A defence signals service needs secure links between its headquarters and distant ships and bases, beyond the reach of cable and unreliable short-wave radio.
We request the design of a spin-stabilised military communications satellite for geostationary orbit.

1. Two flight units a year.
2. Relay signals received at 8 GHz back to earth at 7.3 GHz with 3.5 W. Cover the whole visible earth, 17.4 degrees wide, with at least 16 dB of antenna gain at the centre.
3. The launcher spins the satellite up. It works at 76 to 105 rpm and must stay stable about that axis with its apogee motor full or spent.
4. Solar power: 113 W when new, on a 28 V bus. Keep one relay channel working through 72-minute eclipses and for five years.
5. At most 270 kg at launch with the motor, and within 1.6 m diameter by 1.75 m length.
6. Launch loads: 12 g along the spin axis and 15 g across the antenna.
7. We supply the solid apogee motor: 126 kg loaded, 440 mm case, 980 mm long. Its flange is 462 mm across and 5 mm thick, 330 mm ahead of the nozzle exit, with twelve 5.5 mm holes on a 452 mm circle. It must go in last, live.
8. A V clamp band holds the satellite to the launcher. The launcher's adapter will be made to suit our flange.
9. Provide 100 m/s for attitude and station changes.
10. Telemetry and command at UHF in any attitude.
11. No single failed electronic unit may end the service.
12. Final balancing must be possible from outside the finished satellite.

The maker is a spacecraft firm with machining, sheet-metal, casting, welding, moulding, composites and electronics shops, and the usual qualified aerospace suppliers.

**Design reasoning**

**Turning the beam against the spin**

The body turns at up to 105 rpm, or 11 rad/s, but the beam must stay on the earth. A fixed antenna that radiates all round spreads its power over 360 degrees instead of 17.4. That is 21 times as wide, so 3.5 W becomes 72 W of radio power, which a 113 W satellite can't supply. Despinning a whole equipment platform would take power and many signals across a turning joint. I turn only a horn and a 45-degree reflector. The signal crosses on the spin axis, and no wire does.

The lens has a clear aperture of 138 mm. The usual 70 λ/D gives a beam of 19 degrees at 8 GHz and 21 at 7.3 GHz. At 55% efficiency the gain at 7.3 GHz is about 18 dB. The horn is turned aluminium, the lens PTFE. A phenolic laminate shell holds the reflector, with a film window for the beam.

**A drum wide enough to spin steadily**

A spinning cylinder sees the sun with 1/π of its wall. There are 7,128 cells of 4 cm², or 2.85 m². This gives 2.85 / π × 1,361 W/m² × 9.15% = 113 W.

The drum is 1,370 mm across, with two rows of cells, each 414 mm high. A 1.1 m drum would need 1.03 m of cells. An evenly filled cylinder of that width stops being stable above √3 × 0.55 = 0.95 m, so it loses.

The boxes can stand on the deck or on upright walls. A kilogram on the deck, 460 mm out and 313 mm from the centre of mass, adds 0.21 kg m² about the spin axis and 0.20 across it. On a wall, 520 mm out and within 125 mm of that plane, it adds 0.27 and 0.15. The heavy boxes therefore go on six walls. I estimate an inertia ratio of 1.1 with the motor loaded and 1.2 when it is spent.

**Carrying a live motor that goes in last**

The motor's 462 mm flange must pass the separation ring, so ring and thrust tube share a 473 mm bore. The ring ends in a 494 mm clamp-band flange. The tube is 1.52 mm aluminium, rolled with an open seam and drawn round its two inner rings, so an error of girth goes into the gap.

At 12 g the whole satellite weighs 243 × 12 × 9.81 = 28.6 kN. The tube's weakest section, at its two 120 mm hand holes, has about 1,900 mm², so it carries 15 MPa. The separation ring's 24 rivets are tighter if the tube's end doesn't seat on the ring's shoulder: 1.19 kN each gives 95 MPa in shear and 1,190 / (4 × 1.52) = 196 MPa bearing on the sheet. That is about the sheet's tensile yield.

Six triangulated braces join tube, deck, walls and drum. Their main diagonals have riveted angles against buckling.

**Sheet that must be stiff but light**

Each drum panel has a 0.61 mm face, a 6 mm honeycomb core and a 0.3 mm foil lining. It bends like plain sheet 4.6 mm thick, with a fifth of the metal. Walls and deck are built alike, with 16 and 8 mm cores.

At two satellites a year, press tools and moulds have no place. Sheet is laser cut, folded or rolled. The end cover and pedestal are spun over mandrels, and round parts are turned. Bends stop short of corners, and jigs place the holes that must match.

**The despin drive**

The waveguide sets the size. A 25.4 mm bore passes signals above 6.9 GHz, and its second mode starts at 9.0 GHz, so one mode carries both bands. Round it lie an aluminium liner, a titanium shaft and two 35 × 47 × 7 mm angular-contact bearings.

Five years at 90 rpm is 237 million turns. A geared motor would wear its teeth in vacuum and add backlash, so the motor is a direct-drive ring. It is brushless, with its windings on the spinning side. A resolver commutates it, and magnetic pickups time the antenna against the earth sensors. Each despin controller has its own timing and speed pickups, since one shared pickup could stop both.

- Torque needed: with 300 N of preload, a friction coefficient of 0.0015 and balls 20.5 mm from the axis, the two bearings drag about 0.02 N m. Cold oil adds to that.
- Torque available: 0.3 N m/A × 0.5 A = 0.15 N m at standstill. At 105 rpm the back-voltage is 3.3 V. The controller's 7.6 V across 15 ohm then leaves 0.29 A, or 0.086 N m. I rate the drive at 0.08 N m.

The turning parts weigh about 2.2 kg. At 12 g they pull with 259 N, less than the 300 N wave spring, so the bearings stay seated under that load alone. If the pull points away from the front bearing's stop and exceeds 300 N, the spring goes solid after 0.05 mm.

Across the antenna, 15 g on all 2.2 kg is 324 N, but the centre of that mass lies much nearer the bearings than the reflector does. I take 300 N at the reflector's centre, which bends the shaft more. With bearings 40 mm apart, the front one sees 2.1 kN and the rear one 1.8 kN. At the front clamped joint the moment is 300 × 0.231 = 69 N m. The liner is also the shaft's tie bolt, and its 8 kN keeps that joint shut up to about 70 N m. There is no launch lock: it would be one more thing that must release, but the bearings take the whole shake.

The housing is aluminium, with stainless sleeves that keep the bearing fits in the cold. At the far end, a 0.3 mm gap and a 10 mm choke groove, a quarter wave at mid-band, pass the signal without contact.

**Power, propellant and wiring**

Two transponders take 24 W, one relay channel 24 W, the despin controller 6 W and the heaters up to 17 W: 71 W. An eclipse draws 71 × 1.2 / 24 = 3.6 Ah from two 6 Ah batteries. I expect 78 W from the array after five years. Both channels can run when new, but only one at the end.

Two tanks hold 10 kg of hydrazine for four 22 N thrusters. Balance lines keep the tanks equally full, and heaters keep the propellant above 7 °C. A harness ring on the deck feeds every bay. Loops let the pedestal and panels stand 200 mm off while they are plugged in.

Bought items include cells, batteries, receivers, transponders, travelling-wave tubes, sensors, tanks, thrusters, bearings and motor windings.

**Building it from the tube outward**

The motor ring goes into the tube first, then braces, walls, deck and forward ring. Equipment and propellant lines follow while the sides are open. Next come the aft ring, heat shield, separation ring, end cover and pedestal with its finished drive. The solar panels close the drum and come off again once the middle bands and any trim weights are removed. Trim weights go on from outside, and the live motor goes in last.

**Check against the brief**

1. Two a year: met; only mandrels and jigs are needed.
2. Relay and coverage: 19 to 21 degrees and 18 dB by calculation, against 17.4 degrees and 16 dB; to be tested on an antenna range. The tube is rated at 3.5 W at 7.3 GHz, but the loss between it and the horn has to be worked out. Leakage in the control loop's capacitors may turn the beam by up to 0.3 degrees when warm, of the 0.8 to spare on each side.
3. Spin: drive torque covers 105 rpm by calculation. Cold drag and inertia ratio to be tested.
4. Power, eclipse and life: 113 W, and 3.6 of 12 Ah drawn, by calculation. The 113 W has no margin and rests on the 9.15% taken for the cells: the panels' output must be measured, and better cells fitted if it falls short. The 28 V bus runs from 24 V in eclipse to 31 V in sun; every unit must be shown to work over that range. At the end, 78 W leaves only 7 W to recharge the batteries while every heater is on. This, ageing and bearing lubrication are to be tested.
5. Mass and size: met, at 243 of 270 kg, 1,414 of 1,600 mm over the fill valves and 1,570 of 1,750 mm long.
6. Launch loads: to be tested. The weak spots are the separation-ring rivets, the unlocked bearings and the front clamped joint, which has almost no margin at 69 of 70 N m. Before release, that joint needs a wider seat or more clamping force. The bearings' static rating must be checked against 2.1 kN and the thrust that comes with it, and a launch lock added if it falls short. The tube's end must be made to seat on the ring's shoulder, or get more rivets.
7. Apogee motor: met; its flange passes the rivet tails in the tube with 3 mm to spare on the radius.
8. Clamp band: met, with the 494 mm flange.
9. Velocity change: met by calculation. If 100 kg of solid burns, 10 × 2,100 / 143 = 147 m/s, or about 125 after pulsing losses, against 100.
10. UHF in any attitude: four whips at each end; to be tested.
11. Single failures: missed. Despin controllers, their pickups, earth sensors, receivers, amplifiers, transponders and batteries are doubled. The power controller, the band-filter unit, the drive's changeover relay, its motor windings, its resolver and the forward UHF hybrid are single. Before release, the power controller, filter unit and hybrid must be doubled, and each despin controller given its own windings and resolver, so that the relay can go. The model doesn't have these changes yet: it still has the single parts and the relay. How the doubled power controllers share the array and batteries, how the doubled filters and hybrids share their antennas, how much a shorted winding drags, and what all this adds in mass and drive length have to be worked out.
12. Balancing from outside: met, with seats round the forward rim and on the heat shield.

design.py (build123d, millimetres) builds the pieces and their assembly, and ends with product, the parts list, where each made piece names the folder of its shop programs. Its other words: bodies: what moves as one, the first standing still; joins: how the copies of a body hold; joints: a tree, each at 0 in the pose drawn; flexible: thin and springy; cables: drawn only; order: each copy with the way it comes from, and how far; show: about six seconds of the product at work; stands: false if it is held, hung or bolted down; spins: how it spins; yearly: how many are made in a year; spec: the ratings, loads, sizes and flows of such a product; drives: what moves each axis; tools: tool points with their payload; balances: it walks, flies, swims or balances. Part 1 of 5:

FILE: design.py
"""Skynet 1A: a spinning solar drum round an apogee motor, with a horn antenna that a direct drive holds still.
The spin axis is Z and the antenna points down. Azimuths run from +X. The drive's pieces measure from its antenna face."""
from math import atan, cos, degrees, hypot, radians, sin, sqrt, tan

from build123d import *


# ---- Stock and threads
FOIL, T_THIN, T_COVER, T_SKIN, T_FRAME, T_PLATE, T_BAND, T_TRIM, T_WEIGHT = 0.3, 0.61, 0.91, 1.21, 1.52, 1.9, 3.04, 6.35, 7.94
T_PANEL, T_WALL, T_DECK = T_THIN, T_COVER, T_SKIN  # the faces that carry cells and equipment
PANEL_CORE, WALL_CORE, DECK_CORE = 6, 16, 8  # aluminium honeycomb behind those faces, closed by a skin of foil
INSERT_D, CORE_CLEAR, BLANKET_T = 11, 12, 3
PITCH = {3: 0.5, 4: 0.7, 5: 0.8, 8: 1.25}
CLEAR = {3: 3.4, 4: 4.5, 5: 5.5, 8: 9}
HOOP_CLEAR = 3.6  # ISO 273 coarse, for the M3 screws that stand across the drum's whole width
FINE = 0.75  # pitch of the shaft nuts, pickups and sockets
CLINCH_HOLE = {3: 4.2, 4: 5.4}
RIVET_D, RIVET_HOLE, STANDOFF_D, STANDOFF_H, WASHER_T = 4, 4.1, 8, 7, 0.5
EDGE, SLIP, EASY, PILOT_FIT, SHRINK = 0.3, 0.02, 0.05, 0.01, 0.015  # lead-in; close, easy and locating play, and a shrink fit, on the radius
BREAK = 0.2  # on the cut edges of sheet that a hand meets, where the piece is too large or too limp to tumble
BITE = 0.1  # of a knurl, or of porous nylon, that is pressed into its seat; on the radius

# ---- Heights above the floor
Z_REFLECTOR, Z_NECK, Z_CONE, Z_RING = 105, 313, 410, 506
Z_PANEL, Z_DECK, Z_BAND, Z_MOTOR, Z_AFT, Z_TOP, Z_END = 544.5, 556, 984, 1240, 1370, 1430, 1570
Z_FLOOR = Z_DECK + T_DECK  # the face that the equipment stands on
Z_BALANCE = 905  # plane of the centre of mass in orbit, along which the radial thrusters fire

# ---- Solar drum
DRUM_R, CELL_T, STRIPS, STRIP_GAP, CELL_ROWS, CELL_PITCH, CELL_GAP = 685, 1, 60, 9.5, 20, 20.7, 0.5
SKIN_R = DRUM_R - CELL_T
HOOP_R = SKIN_R - T_PANEL
STRIP = 360 / STRIPS
STRIP_ARC = STRIP - degrees(STRIP_GAP / DRUM_R)
BAYS, BAY = 6, 60
TANK_BAYS, REPEATER_BAYS, CONTROL_BAYS = (228, 48), (288, 108), (348, 168)  # middles of the six bays
ALL_BAYS = TANK_BAYS + REPEATER_BAYS + CONTROL_BAYS
BRACES = [bay + BAY / 2 for bay in ALL_BAYS]
PANEL_ARC, PANEL_SCREWS, FOOT_SCREWS = 59.9, (-24, 0, 24), (-27, 0, 27)
CORE_ARC, CORE_ROOM, LOWER_CORE, UPPER_CORE = 56, 8, (584, 962), (1000, 1344)  # the honeycomb lies between the hoops and braces
LINING_R = HOOP_R - PANEL_CORE - FOIL
BAND_H, RIM_H, BAND_GAP = 24, 14, 2
Z_LOWER_CELLS, Z_UPPER_CELLS = Z_DECK, Z_BAND + BAND_H / 2 + BAND_GAP
SPLICE_W, SPLICE_H, SPLICE_ARC = 24, 66, 0.5
EARTH_AT, Z_EARTH, WINDOW_H, WINDOW_BORDER = -12, 837, 100, 13  # angles are from the middle of their bay
EARTH_PORTS = ((-14, 40), (27, 16))  # offset and diameter: earth telescope, sun guard
FILL_AT, FILL_ROW, SERVICE_ROW, FILL_PORT, FILL_NOSE = 9, 10, 6, 19, 22  # the valve's hexagon and cap stand clear of the cells, for two spanners
Z_FILL, Z_SERVICE = (Z_LOWER_CELLS + (row + 0.5) * CELL_PITCH for row in (FILL_ROW, SERVICE_ROW))
ANGLE_AT, ANGLE_EYE, ANGLE_PORT = 15, 9, 16
RADIAL_AT, RADIAL_GAP, RADIAL_PORT = 6, 35, 34  # the two radial nozzles, round the back
Z_TERMINALS, TERMINAL_HOLE, TERMINAL_ROOM, TERMINAL_PLUG, TAB = (840, 1060), 5.5, 48, -10, 2  # a feed-through for each row; a tab from its string's end
TRIM_PITCH, TRIM_L, TRIM_W, TRIM_ARC, TRIM_WEIGHTS_AT = 15, 40, 10, 1, (280, 295, 310, 325)  # weights on the rim, in seats that go all round
TRIM_SEATS = [(TRIM_WEIGHTS_AT[0] + at) % 360 for at in range(0, 360, TRIM_PITCH)]

# ---- Frame
TUBE_R, TUBE_Z0, TUBE_Z1, ACCESS_D, Z_ACCESS = 238, 514, 1552, 120, 1460
TUBE_BORE = TUBE_R - T_FRAME
SEAM_AT, SEAM_ARC, STRAP_ARC, STRAP_RIVET_ARC, STRAP_Z0, STRAP_Z1, STRAP_ROOM = 183, 0.5, 11.5, 2.8, 560, 1529, 5
RING_R, RING_WALL, RING_LAP = TUBE_BORE - 0.05, 6, 22
RING_LEVELS = (TUBE_Z0 + RING_LAP / 2, Z_MOTOR - 16, TUBE_Z1 - RING_LAP / 2)
BOLTS = [18 + 30 * k for k in range(12)]
BETWEEN_BOLTS, BESIDE_BOLTS = [at + 15 for at in BOLTS], [at + side * 7.5 for at in BOLTS for side in (-1, 1)]
RING_SCREWS = (BOLTS, BESIDE_BOLTS, BESIDE_BOLTS)  # the two rings that carry the loaded motor have 24
FRONT_BORE_R, FRONT_BOLT_R, MOTOR_BORE_R, MOTOR_BOLT_R, CLAMP_BAND_D, CLAMP_LIP = 208, 222, 221, 226, 494, 5.5
HOIST_AT, RING_PIN_AT = BETWEEN_BOLTS[::4], BETWEEN_BOLTS[2]  # three M8 threads for hoist rings; a dowel that clocks the pedestal
SEPARATION_R = CLAMP_BAND_D / 2 - CLAMP_LIP
HOOP_LEG, HOOP_WALL, HOOP_SCREW, PANEL_ROW, SKIRT_ROW = 22.225, 3.175, 12, 6, 17.5  # the last two: rows of screws under the deck
HOOP_BOLT_R = HOOP_R - HOOP_SCREW
Z_HOOP, PANEL_ROWS = Z_BAND - HOOP_SCREW, (Z_DECK - PANEL_ROW, Z_AFT - HOOP_SCREW)
BRACE_H = Z_AFT - Z_FLOOR
BRACE_POST, BRACE_UPPER, BRACE_LOWER, BRACE_LAND, BRACE_CELLS = 572, 659, 677, 12, 5
LEG, LEG_HOLE, LEG_GAP = 24, 14, 26  # a flange's height, its hole line, and where it stops short of a corner
BRACE_RIVETS_Z, BRACE_RIVETS_R = [610 + 140 * k for k in range(6)], (290, 460, 630)
STIFFENER_LEG, STIFFENER_SPAN, STIFFENER_RIVETS = 18, (20, 420), [30 + 95 * k for k in range(5)]  # along a main diagonal, from its knee
GUSSET_R = 25  # the corners of a brace's large windows steady each diagonal from the end of its stiffener to the post
WALL_R, WALL_LAP, WALL_GAP, WALL_RIVETS, WALL_CORE_W, WALL_CORE_GAP = 480, 10, 30, (-195, -65, 65, 195), 520, 8
WALL_T = T_WALL + WALL_CORE + FOIL
HATCH_W, HATCHES = 300, ((1230, 180), (690, 150))  # middle and height; the lower one, in the tank walls only, leads to the units on the deck
Z_WALL = (Z_FLOOR + Z_AFT) / 2
DECK_R0, DECK_R1, DECK_WINDOW, DECK_CORE_R0, DECK_CORE_R1 = TUBE_R + 0.3, HOOP_R - 0.5, 160, 243, 657
Z_DECK_SKIN = Z_DECK - DECK_CORE - FOIL
PERFORATION_R, PERFORATION_D, PERFORATIONS = 590, 70, (-22, -11, 0, 11, 22)
SHIELD_R0, SHIELD_R1, SHIELD_RIM_R, Z_SHIELD = DECK_R0 + STRAP_ROOM, DECK_R1 - 2, 650, Z_AFT + T_FRAME + STANDOFF_H
SHIELD_POSTS = [(r, at) for r in (262, 460) for at in BETWEEN_BOLTS] + [(SHIELD_RIM_R, at) for at in BESIDE_BOLTS]
TRIM_DISC_D, TRIM_DISCS_AT = 36, (BESIDE_BOLTS[1],)  # each post on the shield's rim is a seat for trimming the aft plane from outside
BAY_BLANKET_T, Z_BAY_FLOOR = 6, 594
WEIGHT_R, WEIGHT_L, WEIGHT_W, WEIGHT_SCREWS = 642, 90, 30, 60
DECK_WEIGHTS_AT, AFT_WEIGHTS_AT = (347, 10, 124), (303,)  # two planes of weights bring the centre of mass and the axis of inertia onto the spin axis
POST_R, POST_REACH, POST_W, POST_ARC, POST_HOLES = 620, 677, 126, 3, (-100, -200)
VALVE_POST_R, VALVE_POST_W, VALVE_POST_ARC = 650, 46, 1

# ---- End cover and pedestal
COVER_HOLE_R, COVER_FLAT_R, COVER_LAND_R, COVER_RISE, COVER_SKIRT, COVER_BEND = 205, 248, 580, 23, 38, 5
SKIRT_R = HOOP_R + 0.25  # slips over the deck's hoop, and butts against the panels
RIM_FITTING_AT, AXIAL_AT, RIM_FITTING_R, RIM_FITTING_GAP = 8.5, 18, 630, 33
RIM_BRACKET_L, RIM_BRACKET_W, RIM_BRACKET_H, RIM_RIVETS = 116, 64, 52, ((0, -18), (0, 18))
NOZZLE_HOLE, THRUSTER_HOLE, SUN_HOLE = 50, 30, 34
SNOUT_D, SNOUT_HOLE, Z_SNOUT = 16, 18, 511  # the arming unit's safing pin and window reach through deck and cover
NECK_R, NECK_WALL, NECK_BORE_R, NECK_RING, LID_SCREW_R, LID_HOLE_R = 94, 1.5, 79, 5, 86, 25
LID_SCREWS, NECK_SCREWS = (20, 90, 160), [30 + 60 * k for k in range(6)]
CONE_HOLE_R, CONE_KNEE, CONE_FOOT_R, CONE_FLANGE_R, CONE_BEND = 53, (158, 70), 200, 244, 5
CONE_H = Z_RING - T_COVER - Z_CONE
SEAT_T, SEAT_RIM, SEAT_RIM_H, SEAT_BOLT_R, LEAD_R, LEAD_HOLE = 8, 6.5, 14, 83, 78, 12
QUARTERS, EIGHTHS, SIXTHS = (0, 90, 180, 270), [22.5 + 45 * k for k in range(8)], [60 * k for k in range(6)]
WHIP_D, WHIP_ROOT, WHIP_TIP, WHIP_STUB, WHIP_SOCKET, WHIP_BEND = 6.35, 0.6, (132, 304), 22, 8, 13
AFT_BAY, AFT_WHIPS, Z_AFT_WHIP, AFT_HYBRID_R = REPEATER_BAYS[1], (30, 120, -60, -150), 1450, 257  # four more whips on the thrust tube
WHIP_BASE, WHIP_BASE_SCREWS, WHIP_BASE_PLUG, AFT_LEAD_X, AFT_LEAD_HOLE = (16, 29, 12), 36, (20, 0, 7), 34, 12

# ---- Despin drive
GUIDE_R = 12.7  # round waveguide, 25.4 bore
LINER_R, FLANGE_R, FLANGE_T, STUD_R, STUD_L, PILOT_R, PILOT_H, SHAFT_END, LINER_END = 15, 32.5, 4.5, 27, 15, 15, 1.5, 60.3, 74.2
BEARING_IN, BEARING_OUT, BEARING_W, BALL_D, BALLS, FRONT_BEARING, REAR_BEARING = 17.5, 23.5, 7, 3.5, 24, 10, 50  # 71807
ABUT_IN, ABUT_OUT, SPRING_H, RELIEF_W = 19, 21.9, 1, 0.9
JOURNAL_R, BEARING_SEAT_R = BEARING_IN + 0.005, BEARING_OUT + 0.02  # ground; k5, and a sliding seat once shrink fit and cold have closed the sleeve
SHIM_T = 2  # ground to suit
REAR_SHOULDER = REAR_BEARING - SHIM_T
SLEEVE_R, SLEEVE_L, SLEEVE_SEAT, SLEEVE_FLANGE_R, SLEEVE_FLANGE_T = 25.5, 10, 8, 26.7, 1.5
FRONT_SLEEVE, REAR_SLEEVE = FRONT_BEARING + BEARING_W - SLEEVE_SEAT, REAR_BEARING + BEARING_W
SEAT_R, COLLAR_R, HUB_Z0, HUB_Z1, NUT_Z, NUT_T, NUT_R, NUT_D = 20.5, 22, 23, 29, 39, 4.5, 25.5, 40
KEY_W, KEY_L, KEY_DEPTH, KEY_Z = 3, 14, 1.8, 30.8
LINER_KEY_W, LINER_KEY_L, LINER_KEY_DEPTH, LINER_KEY_Z = 2, 6, 1.2, 60.5  # one key clocks liner, shaft and speed disc
STATOR_IN, STATOR_OUT, STATOR_Z0, STATOR_Z1, COIL_IN, COIL_OUT, COIL_H, POLES = 38.5, 56, 12.5, 19, 40, 53.5, 6, 16
ROTOR_IN, ROTOR_OUT, ROTOR_Z0, ROTOR_Z1, ROTOR_PIN_R, HUB_R = 31, 38, 12, 19.5, 33, 35.5
RESOLVER_GAP_R, RESOLVER_OUT, RESOLVER_Z0, RESOLVER_COIL = 27, 35, 32, 4.5
HOLDER_R, HOLDER_Z0, HOLDER_Z1, HOLDER_SCREW_R, HOLDER_SCREWS = 37, 44, 48, 31, (90, 210, 330)
CAP_R, CAP_FACE, CAP_WALL, CAP_HUB_R, CAP_RIDGE_R, JOINT_Z = 59, 2, 3, 28.5, 37, 22
LOBE_R, LOBE_W, LOBE_T, LOBE_FILLET, LOBE_SCREW_R, LOBES, DOWEL_AT = 72, 22, 4, 8, 65, (45, 135, 225, 315), 51.5
DOWEL_SLOT_L = 4  # radial, so that the spigot alone centres the cap and the dowel only clocks it
WAIST_IN, WAIST_OUT, BULKHEAD_Z, CHAMBER_IN, CHAMBER_OUT, CHAMBER_Z, CHAMBER_FLOOR, HOUSING_END = 47.5, 50, 47, 44, 53, 53, 58.5, 76
PAD_R, SCALLOP_W, SCALLOP_R = 51.5, 38, 10
SEAL_IN, SEAL_OUT, SEAL_Z, SEAL_GAP = 32, 34, 7.5, 0.4
DISC_Z0, DISC_Z1, DISC_RING_IN, DISC_RING_OUT, DISC_RING_Z, DISC_MODULE, DISC_TEETH, INDEX_R = 60.5, 63.5, 36, 40.5, 55, 0.7, 120, 33.5
DISC_R = DISC_MODULE * (DISC_TEETH + 2) / 2
RESERVOIR_IN, RESERVOIR_OUT, RESERVOIR_T = BEARING_OUT + 0.25, 27, 2.5  # the sprung outer ring is free to move into its bore
PICKUP_D, PICKUP_L, PICKUP_GAP, GUARD_W, GUARD_WALL, GUARD_H = 6, 30, 0.4, 17.462, 1.2, 14
PIN_D, PIN_L, PIN_HOLE, SEAT_PIN_L, SEAT_PIN_R, SEAT_PIN_AT = 3, 10, 2.98, 14, 57, EIGHTHS[2]
CLOCK_D, CLOCK_L, CLOCK_HOLE, STATOR_PIN_AT, HORN_PIN_AT = 2, 6, 1.98, 90, 30  # pins that phase motor to resolver, and clock the horn
PICKUPS = (*[(at, 67.2, INDEX_R + PIN_D / 2) for at in (0, 180)], *[(at, 62, DISC_R) for at in (90, 315)])  # azimuth, height, target radius; a timing and a speed pickup for each controller
LEAD_HOLES_AT = (*QUARTERS, PICKUPS[-1][0])
# The index tooth passes a pickup just when the beam lies along the earth sensor that belongs to that pickup
BEAM_AT = 90
INDEX_AT = BEAM_AT - (TANK_BAYS[1] + EARTH_AT) + PICKUPS[0][0]
LEADS_AT, MOTOR_LEAD_Z, RESOLVER_LEAD_Z, BUSH_D = 270, 9, 41.3, 5
PURGE_D, PURGE_PITCH, PURGE_AT, PURGE_Z, PURGE_HOLE = 7.938, 1.058, 135, 63, 12  # 5/16-24 straight-thread boss; its tube reaches out through the neck
CHOKE_FLANGE_R, CHOKE_IN, CHOKE_OUT, CHOKE_DEPTH, CHOKE_GAP = 30.5, 19, 22.5, 10, 0.3
COVER_T, COVER_SCREW_R, BOSS_R, BOSS_END, BOSS_SCREW_R, BOSS_SCALLOP_R, BOSS_SCALLOP_D = 3, 47.5, 34, 88, 29, 39, 24
POLARISER_L, POLARISER_FLANGE_R, VANE_L, VANE_T = 80, 25.5, 50, 4
OMT_W, OMT_H, OMT_FLOOR, OMT_FLANGE, OMT_SCREW, PROBES = 40, 50, 4, 5, 15, ((0, 14), (90, 27))  # the second probe is a quarter wave from the floor
COAX_D, SOCKET_D, FEED_D = 8, 12, 10  # threads of coaxial sockets, multipole sockets and whip feeds
COAX_HOLE, SOCKET_HOLE, FEED_HOLE = (d + 0.2 for d in (COAX_D, SOCKET_D, FEED_D))
COAX_STEM, SOCKET_STEM, FEED_STEM, FEED_TAIL = 8, 10, 8, 16
Z_DRIVE = Z_CONE - SEAT_T - HOUSING_END
Z_POLARISER = Z_DRIVE + BOSS_END
Z_OMT = Z_POLARISER + POLARISER_L

# ---- Antenna, measured from the drive's face
HORN_FLANGE_T, THROAT_R, THROAT_Z, MOUTH_R, MOUTH_Z, MOUTH_LAP, HORN_WALL = 4, 15.5, -7.5, 76, -117, 14, 2
LENS_R, LENS_LIP, LENS_RIM, LENS_SAG, MOUTH_SCREW_Z = 71, 69, 4, 35, -122
LENS_Z = MOUTH_Z - MOUTH_LAP
MOUTH_SCREWS = [*SIXTHS[:-1], 290]  # one is out of step, so that the reflector goes on one way only
BEAM_WINDOW_D, FILM_LAP, FILM_T = 2 * LENS_LIP, 6, 0.25
VENTS_AT, VENT_Z = (BEAM_AT - 45, BEAM_AT + 45), -155  # beside the window; they let the air out from under the reflector during the ascent
COUNTERWEIGHT_IN, COUNTERWEIGHT_OUT, COUNTERWEIGHT_ARC, COUNTERWEIGHT_STUDS = 21, 72, 108, SIXTHS[4:]  # inside the neck
HORN_SLOPE = atan((MOUTH_R - THROAT_R) / (THROAT_Z - MOUTH_Z - 1))
MATCH_Z, MATCH_D, MATCH_T, STEP_R, FLARE_WALL = -38, 20, 3, 13.5, 3
STEP_Z = THROAT_Z + (THROAT_R - STEP_R - FLARE_WALL / cos(HORN_SLOPE)) / tan(HORN_SLOPE)  # the step that launches the horn's second mode
FLARE, FLARE_Z, TILT = tan(radians(8)), -127, 45
MIRROR_Z = Z_REFLECTOR - Z_DRIVE
MIRROR_NEAR, MIRROR_FAR = ((MOUTH_R + (FLARE_Z - MIRROR_Z) * FLARE) / (1 + side * FLARE) for side in (1, -1))
MIRROR_A, MIRROR_B = (MIRROR_NEAR + MIRROR_FAR) / 2 / cos(radians(TILT)), sqrt(MIRROR_NEAR * MIRROR_FAR)
BAR_PITCH, BAR_W, BARS = 36, 21, (44, 122, 148, 156, 148, 122, 44)

# ---- Equipment, with its sites as (along the wall, height)
# They are spread so that the inertia about the spin axis is 1.1 times that across it with the motor loaded, and 1.2 times when it is burnt out
DESPIN_SITE, POWER_SITE, TRANSPONDER_SITE, BATTERY_SITE = (135, 820), (135, 1030), (-130, 860), (-105, 1030)
AMPLIFIER_SITE, RECEIVER_SITE, TANK_SITE = (-160, 950), (0, 950), (0, 950)
ARMING_BAY, DIPLEXER_BAY = TANK_BAYS
CASE_L, CASE_W, CASE_H, CASE_WALL, CASE_LEDGE, CASE_CORNER = 170, 130, 40, 2.5, 8, 6
CASE_SCREWS, CASE_SOCKETS, CASE_SOCKET_Z = (158, 118), (-42, 0, 42), 28
BOARD_L, BOARD_W, BOARD_T, BOARD_SCREWS, HEADER_Y = 142, 120, 1.6, (130, 106), -42
TAB_Y, BRIDGE_L, BRIDGE_H, BRIDGE_Z = 57, 108, 18, 11  # the power parts stand with their backs on this line, and are bonded to the heat bridge
AMP_W, AMP_L, AMP_H, AMP_WALL, AMP_FLOOR, AMP_DIVIDER, AMP_RIB_R = 90, 300, 46, 3, 4, -2, 5
AMP_RIBS, AMP_FEET, AMP_NOTCH_W, AMP_NOTCH_H, AMP_VENT_D, AMP_VENTS = (94, 90), (94, 270), 14, 8, 3, (-120, -40, 40, 120)
AMP_OUT, AMP_IN, AMP_POWER = (-28, 14), (-18, 30), (21, 24)
TUBE_X, SUPPLY_X, TUBE_L, SUPPLY_L, UNIT_LUG = -23, 21, 220, 200, 3
TRANSPONDER, RECEIVER, BATTERY, DIPLEXER, ARMING = (160, 200, 80), (180, 220, 70), (230, 110, 100), (200, 110, 70), (90, 70, 50)
UNIT_INSET, UNIT_PLUG, PLUG_L, COAX_L, DECK_UNIT_R = 12, 18, 24, 20, 365
TRANSPONDER_PORTS, RECEIVER_PORTS, DIPLEXER_PORTS, BATTERY_PORT = (-40, 0, 40), (-50, 0, 50), (-75, -45, -15, 15, 45, 75), 80
JUNCTION, JUNCTION_R, JUNCTION_SCREWS, JUNCTION_PITCH, JUNCTION_ROWS = (130, 36, 34), 560, 100, 24, (-9, 9)
Z_TRUNK, Z_INLET, Z_CROSSING, Z_COAX, TRUNK_R, CABLE_HOLE, GROMMET_BORE = 582, 576, 690, 710, 605, 24, 16
Z_ARRAY_LEAD, Z_LINK, Z_AFT_LEAD, RISER_R, ARRAY_LEAD_R = 640, 750, 1300, 275, 650  # where cables run level, and where they rise
SMALL_UNIT, SMALL_UNIT_R, SMALL_UNIT_SCREWS, SMALL_PLUG_L, HYBRID_AT, TERMINAL_AT = (34, 78, 20), 55, 85, 14, 45, 225
HYBRID_WHIPS, HYBRID_LINES = ((8, -28), (8, 28), (-8, 28), (-8, -28)), ((8, -9), (8, 9), (-8, 0))  # SMA plugs, with room for their spanner
TERMINAL_LEADS, TERMINAL_LINES = ((-11, 31), (11, -31), (-11, -31), (0, -31), (0, 31), (11, 31)), ((0, 12), (0, -12))
EARTH_STUD_R, EARTH_LUG_T, EARTH_LUG_L = 620, 0.8, 16
TANK_R, TANK_FLANGE_R, TANK_FLANGE_T, TANK_BOLT_R = 120, 141, 8, 132
TANK_PORTS, PORT_DROP, PORT_DEPTH = {"radial": (0, 126), "liquid": (0, 142), "gas": (0, 158), "axial": (20, 126), "fill": (20, 152)}, 22, 8
LATCH_PLUG = (-36, 0, 150)
LINE_D, LINE_WALL, LINE_BEND, LINE_HOLE, Z_UNDER_DECK, LAGGING_D, LAGGING_GAP = 6.35, 0.7, 19, 12, 539, 10, 20
BALANCE_BAYS, BALANCE_R = (REPEATER_BAYS[0], CONTROL_BAYS[0]), {"liquid": 600, "gas": 618}  # where the two lines from tank to tank bend
CLIP_T, CLIP_W, CLIP_FOOT, CLIP_PITCH = 0.6, 50, 18, 300
AXIAL_L, RADIAL_L = 40, 85
THRUSTER_BOLT_R, THRUSTER_BOLTS, VALVE_L, INLET, INLET_BACK, ELBOW_BACK = 20, (90, 210, 330), 80, 26, 28, 66
EARTH_SENSOR, EARTH_SCREWS, VALVE_SCREWS, VALVE_BACK, SUN_L, SUN_SCREWS = (84, 62, 70), (70, 48), 28, 18, 78, 20
ANGLE_SENSOR, ANGLE_R, ANGLE_SCREWS = (36, 44, 24), 655, 22
DAMPER_L, DAMPER_R, DAMPER_Z, DAMPER_SCREWS = 340, 645, 1070, 240
MOTOR_R, MOTOR_L, MOTOR_DOME, MOTOR_BARREL, NOZZLE_R, MOTOR_FLANGE_R, MOTOR_FLANGE_T = 220, 980, 160, 340, 175, 231, 5
IGNITER_PLUG = (120, 273, 40)  # on the aft dome, in reach of a hand hole

UP = (Align.CENTER, Align.CENTER, Align.MIN)
DOWN = (Align.CENTER, Align.CENTER, Align.MAX)
FLIP = Rot(180, 0, 0)


# ---- Places
def polar(r, at, z=0):
    return Vector(r * cos(radians(at)), r * sin(radians(at)), z)


def radial(at, r, z):
    """On a cylinder: Z points outward, Y up."""
    return Plane(polar(r, at, z), x_dir=polar(1, at + 90), z_dir=polar(1, at)).location


def upright(at, r, z):
    """On a level face: X runs round the axis, Y toward it."""
    return Pos(polar(r, at, z)) * Rot(0, 0, at + 90)


def circle(r, angles, z=0):
    return [Pos(polar(r, at, z)) for at in angles]


def grid(x, y, z=0):
    return [Pos(i * x / 2, j * y / 2, z) for i in ((-1, 1) if x else (0,)) for j in ((-1, 1) if y else (0,))]


def on(parents, children):
    return [a * b for a in parents for b in children]


def level(z, places):
    return [Pos(at.position.X, at.position.Y, z) for at in places]


def feet(size):
    return grid(size[0] - 2 * UNIT_INSET, size[1] - 2 * UNIT_INSET)


def point(place, x=0, y=0, z=0):
    return (place * Pos(x, y, z)).position


def at_height(p, z):
    return Vector(p.X, p.Y, z)


def in_bay(bay, along, r, z):
    return point(radial(bay, r, z), along)


# ---- Features that many pieces share
def section(*corners):
    """Half section (r, z) of a round piece; a third number is that corner's chamfer."""
    points = []
    for before, here, after in zip(corners[-1:] + corners[:-1], corners, corners[1:] + corners[:1]):
        p = Vector(*here[:2])
        points += [p + (Vector(*q[:2]) - p).normalized() * here[2] for q in (before, after)] if here[2:] else [p]
    with BuildSketch(Plane.XZ) as sketch:
        with BuildLine():
            Polyline(*points, close=True)
        make_face()
    return sketch.sketch


def band(r0, r1, z0, z1, edge=0):
    return section(*[(r, z, edge) if edge else (r, z) for r, z in ((r0, z0), (r1, z0), (r1, z1), (r0, z1))])


def holes(places, d, depth):
    with Locations(*places):
        Hole(d / 2, depth)


def tapped(places, d, depth):
    """Blind thread, with its core hole three pitches deeper."""
    with Locations(*places):
        Cylinder(d / 2, depth, align=DOWN, mode=Mode.SUBTRACT)
        Cylinder((d - PITCH[d]) / 2, depth + 3 * PITCH[d], align=DOWN, mode=Mode.SUBTRACT)


def pegs(places, d, length, mode=Mode.ADD):
    with Locations(*places):
        Cylinder(d / 2, length, align=UP, mode=mode)


def flange(a, b, leg, t, angle=90):
    """A leg folded up from the edge a to b of a plate that lies to its left; inside radius t."""
    run, way, across = Vector(*b) - Vector(*a), polar(1, angle), polar(t, angle - 90)
    centre, straight = Vector(0, 2 * t), way * (leg - 2 * t * tan(radians(angle / 2)))
    with BuildSketch(Plane(Vector(*a), x_dir=(run.Y, -run.X, 0), z_dir=-run)) as bend:
        with BuildLine():
            RadiusArc((0, 0), centre + across * 2, -2 * t)
            Polyline(centre + across * 2, centre + across * 2 + straight, centre + across + straight, centre + across)
            RadiusArc(centre + across, (0, t), t)
            Line((0, t), (0, 0))
        make_face()
    extrude(bend.sketch, amount=run.length, dir=run.normalized())


def discs(*patterns):
    """Round openings: (diameter, places)."""
    with BuildSketch() as sketch:
        for d, places in patterns:
            with Locations(*level(0, places)):
                Circle(d / 2)
    return sketch.sketch


def annulus(r0, r1, t, openings):
    with BuildPart() as ring:
        with BuildSketch():
            Circle(r1)
            Circle(r0, mode=Mode.SUBTRACT)
            add(openings, mode=Mode.SUBTRACT)
        extrude(amount=t)
    return ring.part


def triangle(a, b, c, land, r=8):
    """The window that is left between three members, each reaching land from its centre line."""
    a, b, c = Vector(*a), Vector(*b), Vector(*c)
    sides = [(b - c).length, (c - a).length, (a - b).length]
    middle = (a * sides[0] + b * sides[1] + c * sides[2]) / sum(sides)
    inradius = (b - a).cross(c - a).length / sum(sides)
    with BuildSketch() as window:
        with BuildLine():
            Polyline(*[middle + (p - middle) * (1 - land / inradius) for p in (a, b, c)], close=True)
        make_face()
        fillet(window.vertices(), r)
    return window.sketch


def spun(mandrel, bend, t):
    """Wall of a spun shell; the mandrel's line (r, z) is its inside."""
    with BuildSketch(Plane.XZ) as wall:
        with BuildLine():
            FilletPolyline(*mandrel, radius=bend)
            offset(amount=t, side=Side.RIGHT)
        make_face()
    return wall.sketch


def lobed(z):
    """Outline of the four-lobed joint between motor cap and housing."""
    with BuildSketch(Plane.XY.offset(z)) as outline:
        Circle(CAP_R)
        for at in LOBES[:2]:
            Rectangle(2 * LOBE_R, LOBE_W, rotation=at)
        fillet([v for v in outline.vertices() if abs(hypot(v.X, v.Y) - CAP_R) < 0.01 and min(abs(v.X), abs(v.Y)) > 1], LOBE_FILLET)
        Circle(LOBE_R, mode=Mode.INTERSECT)
    return outline.sketch


def bent(points, bend, d, wall=0):
    with BuildPart() as rod:
        with BuildLine() as path:
            FilletPolyline(*points, radius=bend)
        with BuildSketch(Plane(points[0], z_dir=points[1] - points[0])):
            Circle(d / 2)
            if wall:
                Circle(d / 2 - wall, mode=Mode.SUBTRACT)
        sweep(path=path.wire())
    return rod.part


def arc_of(r0, r1, z0, z1, arc, middle=0):
    revolve(band(r0, r1, z0, z1).rotate(Axis.Z, middle - arc / 2), Axis.Z, arc)


def rolled_strip(r, t, z0, z1, arc):
    """Sheet rolled to the inside radius r, with its edges broken on both faces."""
    arc_of(r, r + t, z0, z1, arc)
    chamfer(faces().filter_by(GeomType.CYLINDER).edges(), BREAK)


def spun_shell(mandrel, bend, t):
    """A spun shell, with both edges of its trimmed rim broken."""
    with BuildSketch(Plane.XZ) as wall:
        add(Plane.XZ.to_local_coords(spun(mandrel, bend, t)))
        chamfer(wall.vertices().sort_by_distance(mandrel[-1])[:2], BREAK)
    revolve(wall.sketch, Axis.Z)


# ---- Where the units sit
def brace_place(at):
    return Plane(polar(LEG_HOLE, at + 90, Z_FLOOR), x_dir=polar(1, at), z_dir=polar(1, at - 90)).location


WALLS = {bay: radial(bay, WALL_R, 0) for bay in ALL_BAYS}
BRACE_PLACES = [brace_place(at) for at in BRACES]
BRACE_CHORD = 2 * T_FRAME + BRACE_LAND
KNEE, FOOT, HEAD = Vector(TUBE_R + BRACE_CHORD, BRACE_H / 2), Vector(BRACE_POST, BRACE_CHORD), Vector(BRACE_POST, BRACE_H - BRACE_CHORD)
DIAGONALS = [Plane(KNEE, x_dir=end - KNEE, z_dir=(0, 0, 1)).location for end in (FOOT, HEAD)]
STIFFENER_FIXINGS, POST_FIXINGS = [Pos(x, 0) for x in STIFFENER_RIVETS], [Pos(BRACE_POST, z - Z_FLOOR) for z in BRACE_RIVETS_Z]
JUNCTIONS = {bay: upright(bay, JUNCTION_R, Z_FLOOR) for bay in ALL_BAYS}
ARMING_PLACE, DIPLEXER_PLACE = (upright(bay, DECK_UNIT_R, Z_FLOOR) for bay in (ARMING_BAY, DIPLEXER_BAY))
RIM_FITTING = upright(TANK_BAYS[0] + RIM_FITTING_AT, RIM_FITTING_R, 0)
AXIAL_THRUSTERS = [upright(bay + AXIAL_AT, RIM_FITTING_R, Z_FLOOR) * FLIP for bay in TANK_BAYS]
SUN_SENSORS = [RIM_FITTING * at * FLIP for at in grid(2 * RIM_FITTING_GAP, 0, Z_DECK)]
ANGLE_SENSORS = [upright(bay + ANGLE_AT, ANGLE_R, Z_FLOOR) for bay in CONTROL_BAYS]
EARTH_SENSORS = [radial(bay + EARTH_AT, POST_R, Z_EARTH) for bay in TANK_BAYS]
FILL_VALVES = [radial(bay + FILL_AT, VALVE_POST_R, Z_FILL) for bay in TANK_BAYS]
SERVICE_PLUGS = [radial(bay + FILL_AT, VALVE_POST_R, Z_SERVICE) for bay in TANK_BAYS]
RADIAL_POST = radial(CONTROL_BAYS[1] + RADIAL_AT, POST_R, Z_BALANCE)
RADIAL_THRUSTERS = on([RADIAL_POST], grid(2 * RADIAL_GAP, 0))
TANKS = [WALLS[bay] * Pos(*TANK_SITE) for bay in TANK_BAYS]
DECK_WEIGHTS = [upright(at, WEIGHT_R, Z_FLOOR) for at in DECK_WEIGHTS_AT]
AFT_WEIGHTS = [upright(at, WEIGHT_R, Z_AFT) * FLIP for at in AFT_WEIGHTS_AT]
SMALL_UNITS = [Rot(0, 0, at) * Pos(SMALL_UNIT_R, 0, T_PLATE) for at in (HYBRID_AT, TERMINAL_AT)]
AFT_HYBRID = Rot(0, 0, AFT_BAY) * Pos(AFT_HYBRID_R, 0, Z_AFT) * FLIP
AFT_FEEDS = [radial(AFT_BAY + at, TUBE_R, Z_AFT_WHIP) * Rot(0, 0, 180) for at in AFT_WHIPS]
AFT_FEED_FIXINGS, AFT_LEADS = on(AFT_FEEDS, grid(0, WHIP_BASE_SCREWS)), on(AFT_FEEDS, [Pos(AFT_LEAD_X, *WHIP_BASE_PLUG[1:])])
EARTH_STUD = upright(REPEATER_BAYS[0], EARTH_STUD_R, Z_FLOOR)
TUBE_CABLES = [(bay, Z_INLET) for bay in (DIPLEXER_BAY, *CONTROL_BAYS, AFT_BAY)] + [(ARMING_BAY, Z_AFT_LEAD)]
STRAP_RIVETS = [(SEAM_AT + side * STRAP_RIVET_ARC, z) for side in (-1, 1) for z in (*BRACE_RIVETS_Z, Z_AFT_WHIP)]
WALL_CABLES = {"tank": [(0, Z_TRUNK)],
               "repeater": [(AMPLIFIER_SITE[0] + AMP_OUT[0], Z_COAX), (RECEIVER_SITE[0] + RECEIVER_PORTS[2], Z_COAX)],
               "control": [(DESPIN_SITE[0] + CASE_SOCKETS[2], Z_CROSSING), (TRANSPONDER_SITE[0] + TRANSPONDER_PORTS[2], Z_CROSSING)]}

CONE_SLOPE = Vector(CONE_KNEE[0] - NECK_R, 0, CONE_KNEE[1] - T_PLATE)
CONE_MANDREL = [(CONE_HOLE_R, T_PLATE), (NECK_R, T_PLATE), CONE_KNEE, (CONE_FOOT_R, CONE_H), (CONE_FLANGE_R, CONE_H)]
COVER_MANDREL = [(COVER_HOLE_R, 0), (COVER_FLAT_R, 0), (COVER_LAND_R, COVER_RISE), (SKIRT_R, COVER_RISE), (SKIRT_R, COVER_SKIRT)]
FEED_WAY = Vector(CONE_SLOPE.Z, 0, -CONE_SLOPE.X).normalized()
FEED = Plane(Vector(NECK_R, 0, T_PLATE) + CONE_SLOPE * WHIP_ROOT + FEED_WAY * T_PLATE, x_dir=(0, 1, 0), z_dir=FEED_WAY).location
FEEDS = [Rot(0, 0, at) * FEED for at in QUARTERS]
WHIP_PATH = [Vector(0, 0, 0), Vector(0, 0, WHIP_STUB), point(FEED.inverse(), WHIP_TIP[0], 0, WHIP_TIP[1] - Z_CONE)]
MATCH = Rot(0, 0, -90) * Pos(THROAT_R + (THROAT_Z - MATCH_Z) * tan(HORN_SLOPE), 0, MATCH_Z) * Rot(0, 90 - degrees(HORN_SLOPE), 0)
MIRROR = Pos(0, 0, MIRROR_Z) * Rot(0, 0, BEAM_AT - 90) * Rot(180 - TILT, 0, 0) * Pos(0, (MIRROR_NEAR - MIRROR_FAR) / 2 / cos(radians(TILT)), 0)
BEAM = radial(BEAM_AT, 0, MIRROR_Z)
ROTOR_PIN = Pos(polar(ROTOR_PIN_R, 180 / POLES, ROTOR_Z1 - CLOCK_L / 2))  # in the middle of a north pole
STATOR_PIN = radial(STATOR_PIN_AT, CAP_R - CLOCK_L - 0.1, (STATOR_Z0 + STATOR_Z1) / 2)
RESOLVER_PIN = radial(STATOR_PIN_AT, HOLDER_R - CLOCK_L - 0.1, (RESOLVER_Z0 + NUT_Z) / 2)
HORN_PIN = Pos(polar(STUD_R, HORN_PIN_AT, -CLOCK_L / 2))


def tank_port(tank, port):
    return point(tank, TANK_PORTS[port][0], -PORT_DROP, TANK_PORTS[port][1])


def feed_line(outlet, inlet, low, *bends):
    """Centre line of a propellant line that hangs from a tank's port and rises into another, from the port's floor."""
    start, end = (mouth + Vector(0, 0, PORT_DEPTH) for mouth in (outlet, inlet))
    return start, [p - start for p in (start, *[at_height(p, low) for p in (start, *bends, end)], end)]


# The liquid and gas balance lines keep both tanks equally full under spin, and let either feed every thruster
LINES = {"axial": feed_line(tank_port(TANKS[0], "axial"), point(AXIAL_THRUSTERS[0], 0, -INLET, -ELBOW_BACK), Z_FLOOR + 26),
         "fill": feed_line(tank_port(TANKS[0], "fill"), point(FILL_VALVES[0], 0, -PORT_DROP, -VALVE_BACK), Z_FILL - 60),
         "near": feed_line(tank_port(TANKS[0], "radial"), point(RADIAL_THRUSTERS[1], 0, -INLET, -INLET_BACK), Z_UNDER_DECK),
         "far": feed_line(tank_port(TANKS[1], "radial"), point(RADIAL_THRUSTERS[0], 0, -INLET, -INLET_BACK), Z_UNDER_DECK),
         **{name: feed_line(*[tank_port(tank, name) for tank in TANKS], Z_UNDER_DECK, *[polar(r, bay) for bay in BALANCE_BAYS]) for name, r in BALANCE_R.items()}}
UNDER_DECK = {name: [at_height(LINES[name][0] + p, Z_DECK_SKIN) for p in LINES[name][1][1:-1]] for name in ("near", "far", *BALANCE_R)}
LINE_HOLES = [Pos(p) for run in UNDER_DECK.values() for p in (run[0], run[-1])]


def clips_along(corners, stagger):
    runs = [(a, b - a, round((b - a).length / CLIP_PITCH)) for a, b in zip(corners, corners[1:])]
    return [Plane(a + run * (k + stagger) / count, x_dir=run.rotate(Axis.Z, 90), z_dir=(0, 0, -1)).location for a, run, count in runs for k in range(count)]


CLIPS = {name: clips_along(corners, {"liquid": 0.4, "gas": 0.6}.get(name, 0.65)) for name, corners in UNDER_DECK.items()}


# ======== Frame
def make_thrust_tube():
    """Carries the apogee motor and every brace. It is rolled with an open seam and drawn round its rings, so that any error of girth goes into the gap."""
    with BuildPart() as tube:
        arc_of(TUBE_BORE, TUBE_R, 0, TUBE_Z1 - TUBE_Z0, 360 - SEAM_ARC, SEAM_AT - 180)
        for z, screws, d in zip(RING_LEVELS, RING_SCREWS, (CLEAR[5], CLEAR[5], RIVET_HOLE)):
            holes([radial(at, TUBE_R, z - TUBE_Z0) for at in screws], d, 5)
        holes([radial(at, TUBE_R, z - TUBE_Z0) for at, z in [(at, z) for at in BRACES for z in BRACE_RIVETS_Z] + STRAP_RIVETS], RIVET_HOLE, 5)
        holes([radial(at, TUBE_R, z - TUBE_Z0) for at, z in TUBE_CABLES], CABLE_HOLE, 5)
        holes(on([Pos(0, 0, -TUBE_Z0)], AFT_FEED_FIXINGS), CLINCH_HOLE[3], 5)
        holes([radial(at, TUBE_R, Z_ACCESS - TUBE_Z0) for at in REPEATER_BAYS], ACCESS_D, 20)
    return tube.part


def make_seam_strap():
    """Bonded and riveted over the tube's seam."""
    with BuildPart() as strap:
        rolled_strip(TUBE_R, T_FRAME, 0, STRAP_Z1 - STRAP_Z0, STRAP_ARC)
        holes([radial(at - SEAM_AT, TUBE_R, z - STRAP_Z0) for at, z in STRAP_RIVETS], RIVET_HOLE, 5)
    return strap.part


def make_forward_ring():
    shoulder, inside = TUBE_Z0 - Z_RING, RING_R - RING_WALL
    with BuildPart() as ring:
        revolve(section((FRONT_BORE_R, 0, 0.5), (TUBE_R + 1, 0, 0.5), (TUBE_R + 1, shoulder), (RING_R, shoulder), (RING_R, shoulder + RING_LAP, 1),
                        (inside, shoulder + RING_LAP, 0.5), (inside, shoulder), (FRONT_BORE_R, shoulder, 0.5)), Axis.Z)
        holes(circle(FRONT_BOLT_R, BOLTS), 5, shoulder + 1)
        holes(circle(FRONT_BOLT_R, HOIST_AT), 8, shoulder + 1)
        holes(circle(FRONT_BOLT_R, [RING_PIN_AT]), PIN_HOLE, shoulder + 1)
        holes([radial(at, RING_R, RING_LEVELS[0] - Z_RING) for at in RING_SCREWS[0]], 5, RING_WALL + 1)
    return ring.part


def make_motor_ring():
    inside, seat, height = RING_R - RING_WALL + 1, 9, 24
    with BuildPart() as ring:
        revolve(section((MOTOR_BORE_R, 0, 1), (RING_R, 0, 0.5), (RING_R, -height, 1), (inside, -height, 0.5), (inside, -seat), (MOTOR_BORE_R, -seat, 0.5)), Axis.Z)
        holes(circle(MOTOR_BOLT_R, BOLTS), 5, seat + 1)
        holes([radial(at, RING_R, RING_LEVELS[1] - Z_MOTOR) for at in RING_SCREWS[1]], 5, RING_WALL)
    return ring.part


def make_separation_ring():
    """Ends in the flange for the V clamp band of the launcher's adapter, which is made to suit. It laps the tube outside, so that the apogee motor passes through it."""
    top, lip = Z_END - TUBE_Z1, CLAMP_BAND_D / 2
    with BuildPart() as ring:
        revolve(section((TUBE_R + EASY, -RING_LAP, 1), (SEPARATION_R, -RING_LAP, 0.5), (SEPARATION_R, top - 5), (lip, top - 3), (lip, top, 0.5), (TUBE_BORE, top, 1),
                        (TUBE_BORE, 0), (TUBE_R + EASY, 0)), Axis.Z)
        holes([radial(at, SEPARATION_R, RING_LEVELS[2] - TUBE_Z1) for at in RING_SCREWS[2]], RIVET_HOLE, 5)
    return ring.part


def make_brace():
    """Triangulated radial rib. X is the distance from the spin axis, Y the height above the deck."""
    t, fold = T_FRAME, 2 * T_FRAME
    x0, y0, y1, step = TUBE_R + fold, fold, BRACE_H - fold, Z_HOOP - Z_FLOOR
    tab, base = BRACE_UPPER + 3, 2 * (Z_TRUNK - Z_FLOOR)
    outer, top = BRACE_UPPER - BRACE_LAND, HEAD.Y
    nodes = [((BRACE_POST, outer)[k % 2], base + (top - base) * k / BRACE_CELLS) for k in range(BRACE_CELLS + 1)]
    nodes = [(outer, base), *nodes, (BRACE_POST, top)]
    with BuildPart() as brace:
        with BuildSketch():
            Polygon((x0, y0), (BRACE_LOWER, y0), (BRACE_LOWER, step - fold), (tab, step - fold), (tab, step - 2 * fold), (BRACE_UPPER, step - 2 * fold),
                    (BRACE_UPPER, y1), (x0, y1), align=None)
            for corners in (((KNEE.X, FOOT.Y), FOOT, KNEE), (FOOT, HEAD, KNEE), (KNEE, HEAD, (KNEE.X, HEAD.Y))):
                add(triangle(*corners, BRACE_LAND, GUSSET_R), mode=Mode.SUBTRACT)
            for corners in zip(nodes, nodes[1:], nodes[2:]):
                add(triangle(*corners, BRACE_LAND), mode=Mode.SUBTRACT)
            with Locations((TRUNK_R, Z_TRUNK - Z_FLOOR)):
                Circle(CABLE_HOLE / 2, mode=Mode.SUBTRACT)
            with Locations(*on([Pos(DAMPER_R, DAMPER_Z - Z_FLOOR)], grid(0, DAMPER_SCREWS))):
                Circle(CLEAR[4] / 2, mode=Mode.SUBTRACT)
            with Locations(*POST_FIXINGS, *on(DIAGONALS, STIFFENER_FIXINGS)):
                Circle(RIVET_HOLE / 2, mode=Mode.SUBTRACT)
        extrude(amount=t)
        flange((x0, y1 - LEG_GAP), (x0, y0 + LEG_GAP), LEG, t)
        flange((x0 + LEG_GAP, y0), (BRACE_UPPER, y0), LEG, t)
        flange((BRACE_UPPER, y1), (x0 + LEG_GAP, y1), LEG, t)
        flange((BRACE_LOWER, step - fold), (tab, step - fold), LEG, t)
        holes([Pos(TUBE_R, z - Z_FLOOR, LEG_HOLE) * Rot(0, 90, 0) for z in BRACE_RIVETS_Z], RIVET_HOLE, fold)
        holes([Pos(r, y, LEG_HOLE) * Rot(90, 0, 0) for r in BRACE_RIVETS_R for y in (0, BRACE_H)], RIVET_HOLE, fold)
        holes([Pos(HOOP_BOLT_R, step, LEG_HOLE) * Rot(90, 0, 0)], CLEAR[3], fold)
    return brace.part


def make_brace_stiffener():
    """An angle on each main diagonal, against buckling at launch. It ends short of the wall's core."""
    t, (start, end) = T_FRAME, STIFFENER_SPAN
    with BuildPart() as angle:
        with BuildSketch():
            Polygon((start, -BRACE_LAND), (end, -BRACE_LAND), (end, BRACE_LAND - 2 * t), (start, BRACE_LAND - 2 * t), align=None)
            with Locations(*STIFFENER_FIXINGS):
                Circle(RIVET_HOLE / 2, mode=Mode.SUBTRACT)
        extrude(amount=t)
        flange((end, BRACE_LAND - 2 * t), (start, BRACE_LAND - 2 * t), STIFFENER_LEG, t)
    return angle.part


BRACE_RIVETS = [Pos(polar(r, at)) for at in BRACES for r in BRACE_RIVETS_R]
WALL_FIXINGS = [Pos(in_bay(bay, along, WALL_R - T_WALL + LEG_HOLE, 0)) for bay in ALL_BAYS for along in WALL_RIVETS]
JUNCTION_FIXINGS = on(JUNCTIONS.values(), grid(JUNCTION_SCREWS, 0))
DECK_FIXINGS = on([DIPLEXER_PLACE], feet(DIPLEXER)) + on([ARMING_PLACE], feet(ARMING))
DECK_WEIGHT_FIXINGS, AFT_WEIGHT_FIXINGS = (on(weights, grid(WEIGHT_SCREWS, 0)) for weights in (DECK_WEIGHTS, AFT_WEIGHTS))
AFT_HYBRID_FIXINGS = on([AFT_HYBRID], grid(0, SMALL_UNIT_SCREWS))
POST_SCREWS = [at + side * arc for at, arc in [(bay + EARTH_AT, POST_ARC) for bay in TANK_BAYS] + [(bay + FILL_AT, VALVE_POST_ARC) for bay in TANK_BAYS]
               + [(CONTROL_BAYS[1] + RADIAL_AT, POST_ARC)] for side in (-1, 1)]
ANGLE_FIXINGS = on(ANGLE_SENSORS, [Pos(0, 8) * at for at in grid(ANGLE_SCREWS, 0)])
DECK_NUTS, SHIELD_FIXINGS = DECK_FIXINGS + DECK_WEIGHT_FIXINGS + [EARTH_STUD], [Pos(polar(*spot)) for spot in SHIELD_POSTS]
DECK_OPENINGS = ((SNOUT_HOLE, [ARMING_PLACE]), (DECK_WINDOW, circle(DECK_UNIT_R, REPEATER_BAYS + CONTROL_BAYS)))


def make_deck():
    """Upper face of the honeycomb equipment deck."""
    screws = ANGLE_FIXINGS + on(SUN_SENSORS, grid(0, SUN_SCREWS)) + on(AXIAL_THRUSTERS, circle(THRUSTER_BOLT_R, THRUSTER_BOLTS))
    return annulus(DECK_R0, DECK_R1, T_DECK, discs((RIVET_HOLE, BRACE_RIVETS + WALL_FIXINGS), (CLEAR[4], JUNCTION_FIXINGS), (CLINCH_HOLE[4], DECK_NUTS), (CLEAR[3], screws),
                                                  (HOOP_CLEAR, circle(HOOP_BOLT_R, BOLTS + POST_SCREWS)), (THRUSTER_HOLE, AXIAL_THRUSTERS), (10, SUN_SENSORS),
                                                  (LINE_HOLE, LINE_HOLES), *DECK_OPENINGS))


def under_deck(t):
    """Core and lower skin are cut back round every fastener."""
    return annulus(DECK_CORE_R0, DECK_CORE_R1, t, discs((CORE_CLEAR, BRACE_RIVETS + WALL_FIXINGS + JUNCTION_FIXINGS + DECK_NUTS + ANGLE_FIXINGS),
                                                       (NOZZLE_HOLE + CORE_CLEAR, AXIAL_THRUSTERS), (SUN_HOLE, SUN_SENSORS), (LINE_HOLE + CORE_CLEAR, LINE_HOLES), *DECK_OPENINGS))


def make_deck_skin():
    return under_deck(FOIL)

def make_perforated_ring():
    """Closes the frame at the nozzle end; its spokes lie on the braces."""
    inner, outer = TUBE_R + 36, WALL_R - 40
    with BuildPart() as ring:
        with BuildSketch():
            Circle(DECK_R1)
            Circle(DECK_R0, mode=Mode.SUBTRACT)
            with PolarLocations((inner + outer) / 2, BAYS, ALL_BAYS[0]):
                RectangleRounded(outer - inner, 250, 50, mode=Mode.SUBTRACT)
            with PolarLocations(TUBE_R, 1, SEAM_AT):
                Rectangle(2 * STRAP_ROOM, radians(STRAP_ARC) * TUBE_R + STRAP_ROOM, mode=Mode.SUBTRACT)
            add(discs((PERFORATION_D, circle(PERFORATION_R, [bay + at for bay in ALL_BAYS for at in PERFORATIONS])), (RIVET_HOLE, BRACE_RIVETS + WALL_FIXINGS),
                      (HOOP_CLEAR, circle(HOOP_BOLT_R, BOLTS)), (CLINCH_HOLE[4], AFT_WEIGHT_FIXINGS), (CLINCH_HOLE[3], AFT_HYBRID_FIXINGS + SHIELD_FIXINGS),
                      (AFT_LEAD_HOLE, AFT_LEADS)), mode=Mode.SUBTRACT)
        extrude(amount=T_FRAME)
    return ring.part


def make_heat_shield():
    """Titanium foil on 48 posts, with the aft blanket bonded under it."""
    return annulus(SHIELD_R0, SHIELD_R1, FOIL, discs((CLEAR[3], SHIELD_FIXINGS), (CORE_CLEAR, AFT_LEADS)))


DRUM_SCREWS, RIM_SCREWS = ([bay + at for bay in ALL_BAYS for at in screws] for screws in (PANEL_SCREWS, FOOT_SCREWS))
TRIM_SCREWS = [at + side * TRIM_ARC for at in TRIM_SEATS for side in (-1, 1)]
BAND_SCREWS = [at for at in DRUM_SCREWS if at not in REPEATER_BAYS]
SPLICE_SCREWS = [bay + side * SPLICE_ARC for bay in REPEATER_BAYS for side in (-1, 1)]
HOOP_SECTION = ((HOOP_R, 0), (HOOP_R - HOOP_LEG, 0), (HOOP_R - HOOP_LEG, -HOOP_WALL), (HOOP_R - HOOP_WALL, -HOOP_WALL), (HOOP_R - HOOP_WALL, -HOOP_LEG), (HOOP_R, -HOOP_LEG))
MIDDLE_HOOP_SECTION = [(r, -z) for r, z in HOOP_SECTION]


def hoop(corners, rows, flange_threads, flange_holes=()):
    """Rolled angle; the butt weld that closes it isn't drawn"""
    with BuildPart() as ring:
        revolve(section(*corners), Axis.Z)
        holes([radial(at, HOOP_R, z) for z, threads in rows.items() for at in threads] + circle(HOOP_BOLT_R, flange_threads), 3, HOOP_WALL + 1)
        if flange_holes:
            holes(circle(HOOP_BOLT_R, flange_holes), CLEAR[3], HOOP_WALL + 1)
    return ring.part


def make_deck_hoop():
    return hoop(HOOP_SECTION, {-PANEL_ROW: RIM_SCREWS + TRIM_SCREWS, -SKIRT_ROW: RIM_SCREWS}, BOLTS + POST_SCREWS)


def make_middle_hoop():
    return hoop(MIDDLE_HOOP_SECTION, {HOOP_SCREW: BAND_SCREWS + SPLICE_SCREWS}, BRACES, POST_SCREWS)


def make_end_hoop():
    return hoop(HOOP_SECTION, {-HOOP_SCREW: DRUM_SCREWS}, BOLTS)


TANK_FIXINGS = on([Pos(*TANK_SITE)], circle(TANK_BOLT_R, SIXTHS))
AMPLIFIER_FIXINGS, RECEIVER_FIXINGS = on([Pos(*AMPLIFIER_SITE)], grid(*AMP_FEET)), on([Pos(*RECEIVER_SITE)], feet(RECEIVER))
DESPIN_FIXINGS, POWER_FIXINGS = (on([Pos(*site)], grid(*CASE_SCREWS)) for site in (DESPIN_SITE, POWER_SITE))
CONTROL_FIXINGS = on([Pos(*TRANSPONDER_SITE)], feet(TRANSPONDER)) + on([Pos(*BATTERY_SITE)], feet(BATTERY))
# For each kind of wall: the thread, the screws that pass through it from behind, and those that go into it from the front
WALL_SCREWS = {"tank": (5, TANK_FIXINGS, []), "repeater": (4, AMPLIFIER_FIXINGS, RECEIVER_FIXINGS), "control": (4, DESPIN_FIXINGS + POWER_FIXINGS, CONTROL_FIXINGS)}
WALL_BACK, WEDGE = WALL_R - T_WALL, radians(BAY / 2)
BRACE_FACES = {1: LEG_HOLE - T_FRAME, -1: -LEG_HOLE}  # how far each brace's face lies beyond the bay's edge
WALL_EDGES = {side: side * (face + WALL_BACK * sin(WEDGE)) / cos(WEDGE) for side, face in BRACE_FACES.items()}


def wall_openings(kind, fixing_d=None):
    """What passes through every layer of a wall. X runs along it; Y is the height above its middle."""
    thread, through, into = WALL_SCREWS[kind]
    with BuildSketch() as openings:
        with Locations((0, -Z_WALL)):
            add(discs((fixing_d or CLEAR[thread], through + into), (CABLE_HOLE, [Pos(*at) for at in WALL_CABLES[kind]])))
            if kind == "tank":
                with Locations(TANK_SITE):
                    Circle(TANK_R + 1)
            for z, height in HATCHES if kind == "tank" else HATCHES[:1]:
                with Locations((0, z)):
                    RectangleRounded(HATCH_W, height, 40)
    return openings.sketch


def wall(kind):
    """Outer face of an upright honeycomb panel: a pan that reaches from brace to brace, and is riveted to them, to the deck and to the aft ring."""
    t, y, angle = T_WALL, BRACE_H / 2 - 2 * T_WALL, 90 - BAY / 2
    x = {side: edge - side * 2 * t * tan(radians(angle / 2)) for side, edge in WALL_EDGES.items()}
    own = radial(0, WALL_BACK, Z_WALL).inverse()
    with BuildPart() as pan:
        with BuildSketch():
            Polygon((x[-1], -y), (x[1], -y), (x[1], y), (x[-1], y), align=None)
            add(wall_openings(kind), mode=Mode.SUBTRACT)
        extrude(amount=t)
        for side, face in BRACE_FACES.items():
            leg = BRACE_POST + WALL_LAP - (WALL_BACK + face * sin(WEDGE)) / cos(WEDGE)
            flange((x[side], -side * (y - LEG_GAP)), (x[side], side * (y - LEG_GAP)), leg, t, angle)
            flange((x[side] - side * WALL_GAP, side * y), (x[-side] + side * WALL_GAP, side * y), LEG, t)
            holes(on([own * brace_place(side * BAY / 2)], POST_FIXINGS), RIVET_HOLE, 4)
        holes([Pos(along, side * BRACE_H / 2, LEG_HOLE) * Rot(90, 0, 0) for along in WALL_RIVETS for side in (-1, 1)], RIVET_HOLE, 2 * t)
    return pan.part


def behind_wall(kind, t, fixing_d=None):
    with BuildPart() as layer:
        with BuildSketch():
            with Locations((sum(WALL_EDGES.values()) / 2, 0)):
                Rectangle(WALL_CORE_W, BRACE_H - 2 * WALL_CORE_GAP)
            add(wall_openings(kind, fixing_d), mode=Mode.SUBTRACT)
        extrude(amount=t)
    return layer.part


def make_tank_wall():
    return wall("tank")


def make_repeater_wall():
    return wall("repeater")


def make_control_wall():
    return wall("control")


def make_tank_wall_skin():
    return behind_wall("tank", FOIL)


def make_repeater_wall_skin():
    return behind_wall("repeater", FOIL)


def make_control_wall_skin():
    return behind_wall("control", FOIL)


def post(width, r, z, arc, *patterns):
    """A channel that slides in between deck and middle hoop, with a unit that looks out through the drum; the unit's centre is the origin."""
    t, bolt = T_FRAME, polar(HOOP_BOLT_R, arc)
    x, foot, top = width / 2 - 2 * t, Z_FLOOR - z + 2 * t, Z_HOOP - z - 2 * t
    with BuildPart() as channel:
        with BuildSketch():
            Polygon((-x, foot), (x, foot), (x, top), (-x, top), align=None)
            for d, places in patterns:
                with Locations(*places):
                    Circle(d / 2, mode=Mode.SUBTRACT)
        extrude(amount=t)
        flange((x, foot + LEG_GAP), (x, top - LEG_GAP), LEG, t)
        flange((-x, top - LEG_GAP), (-x, foot + LEG_GAP), LEG, t)
        for side, y, d in ((-1, foot, CLEAR[3]), (1, top, CLINCH_HOLE[3])):
            flange((side * x, y), (-side * x, y), POST_REACH - r, t)
            holes([Pos(along, y, bolt.X - r) * Rot(90, 0, 0) for along in (-bolt.Y, bolt.Y)], d, 3 * t)
    return channel.part


LIGHTENING = (PERFORATION_D, [Pos(0, y) for y in POST_HOLES])


def make_sensor_post():
    return post(POST_W, POST_R, Z_EARTH, POST_ARC, (CLEAR[3], grid(*EARTH_SCREWS)), *[(d + 1, [Pos(x, 0)]) for x, d in EARTH_PORTS], LIGHTENING)
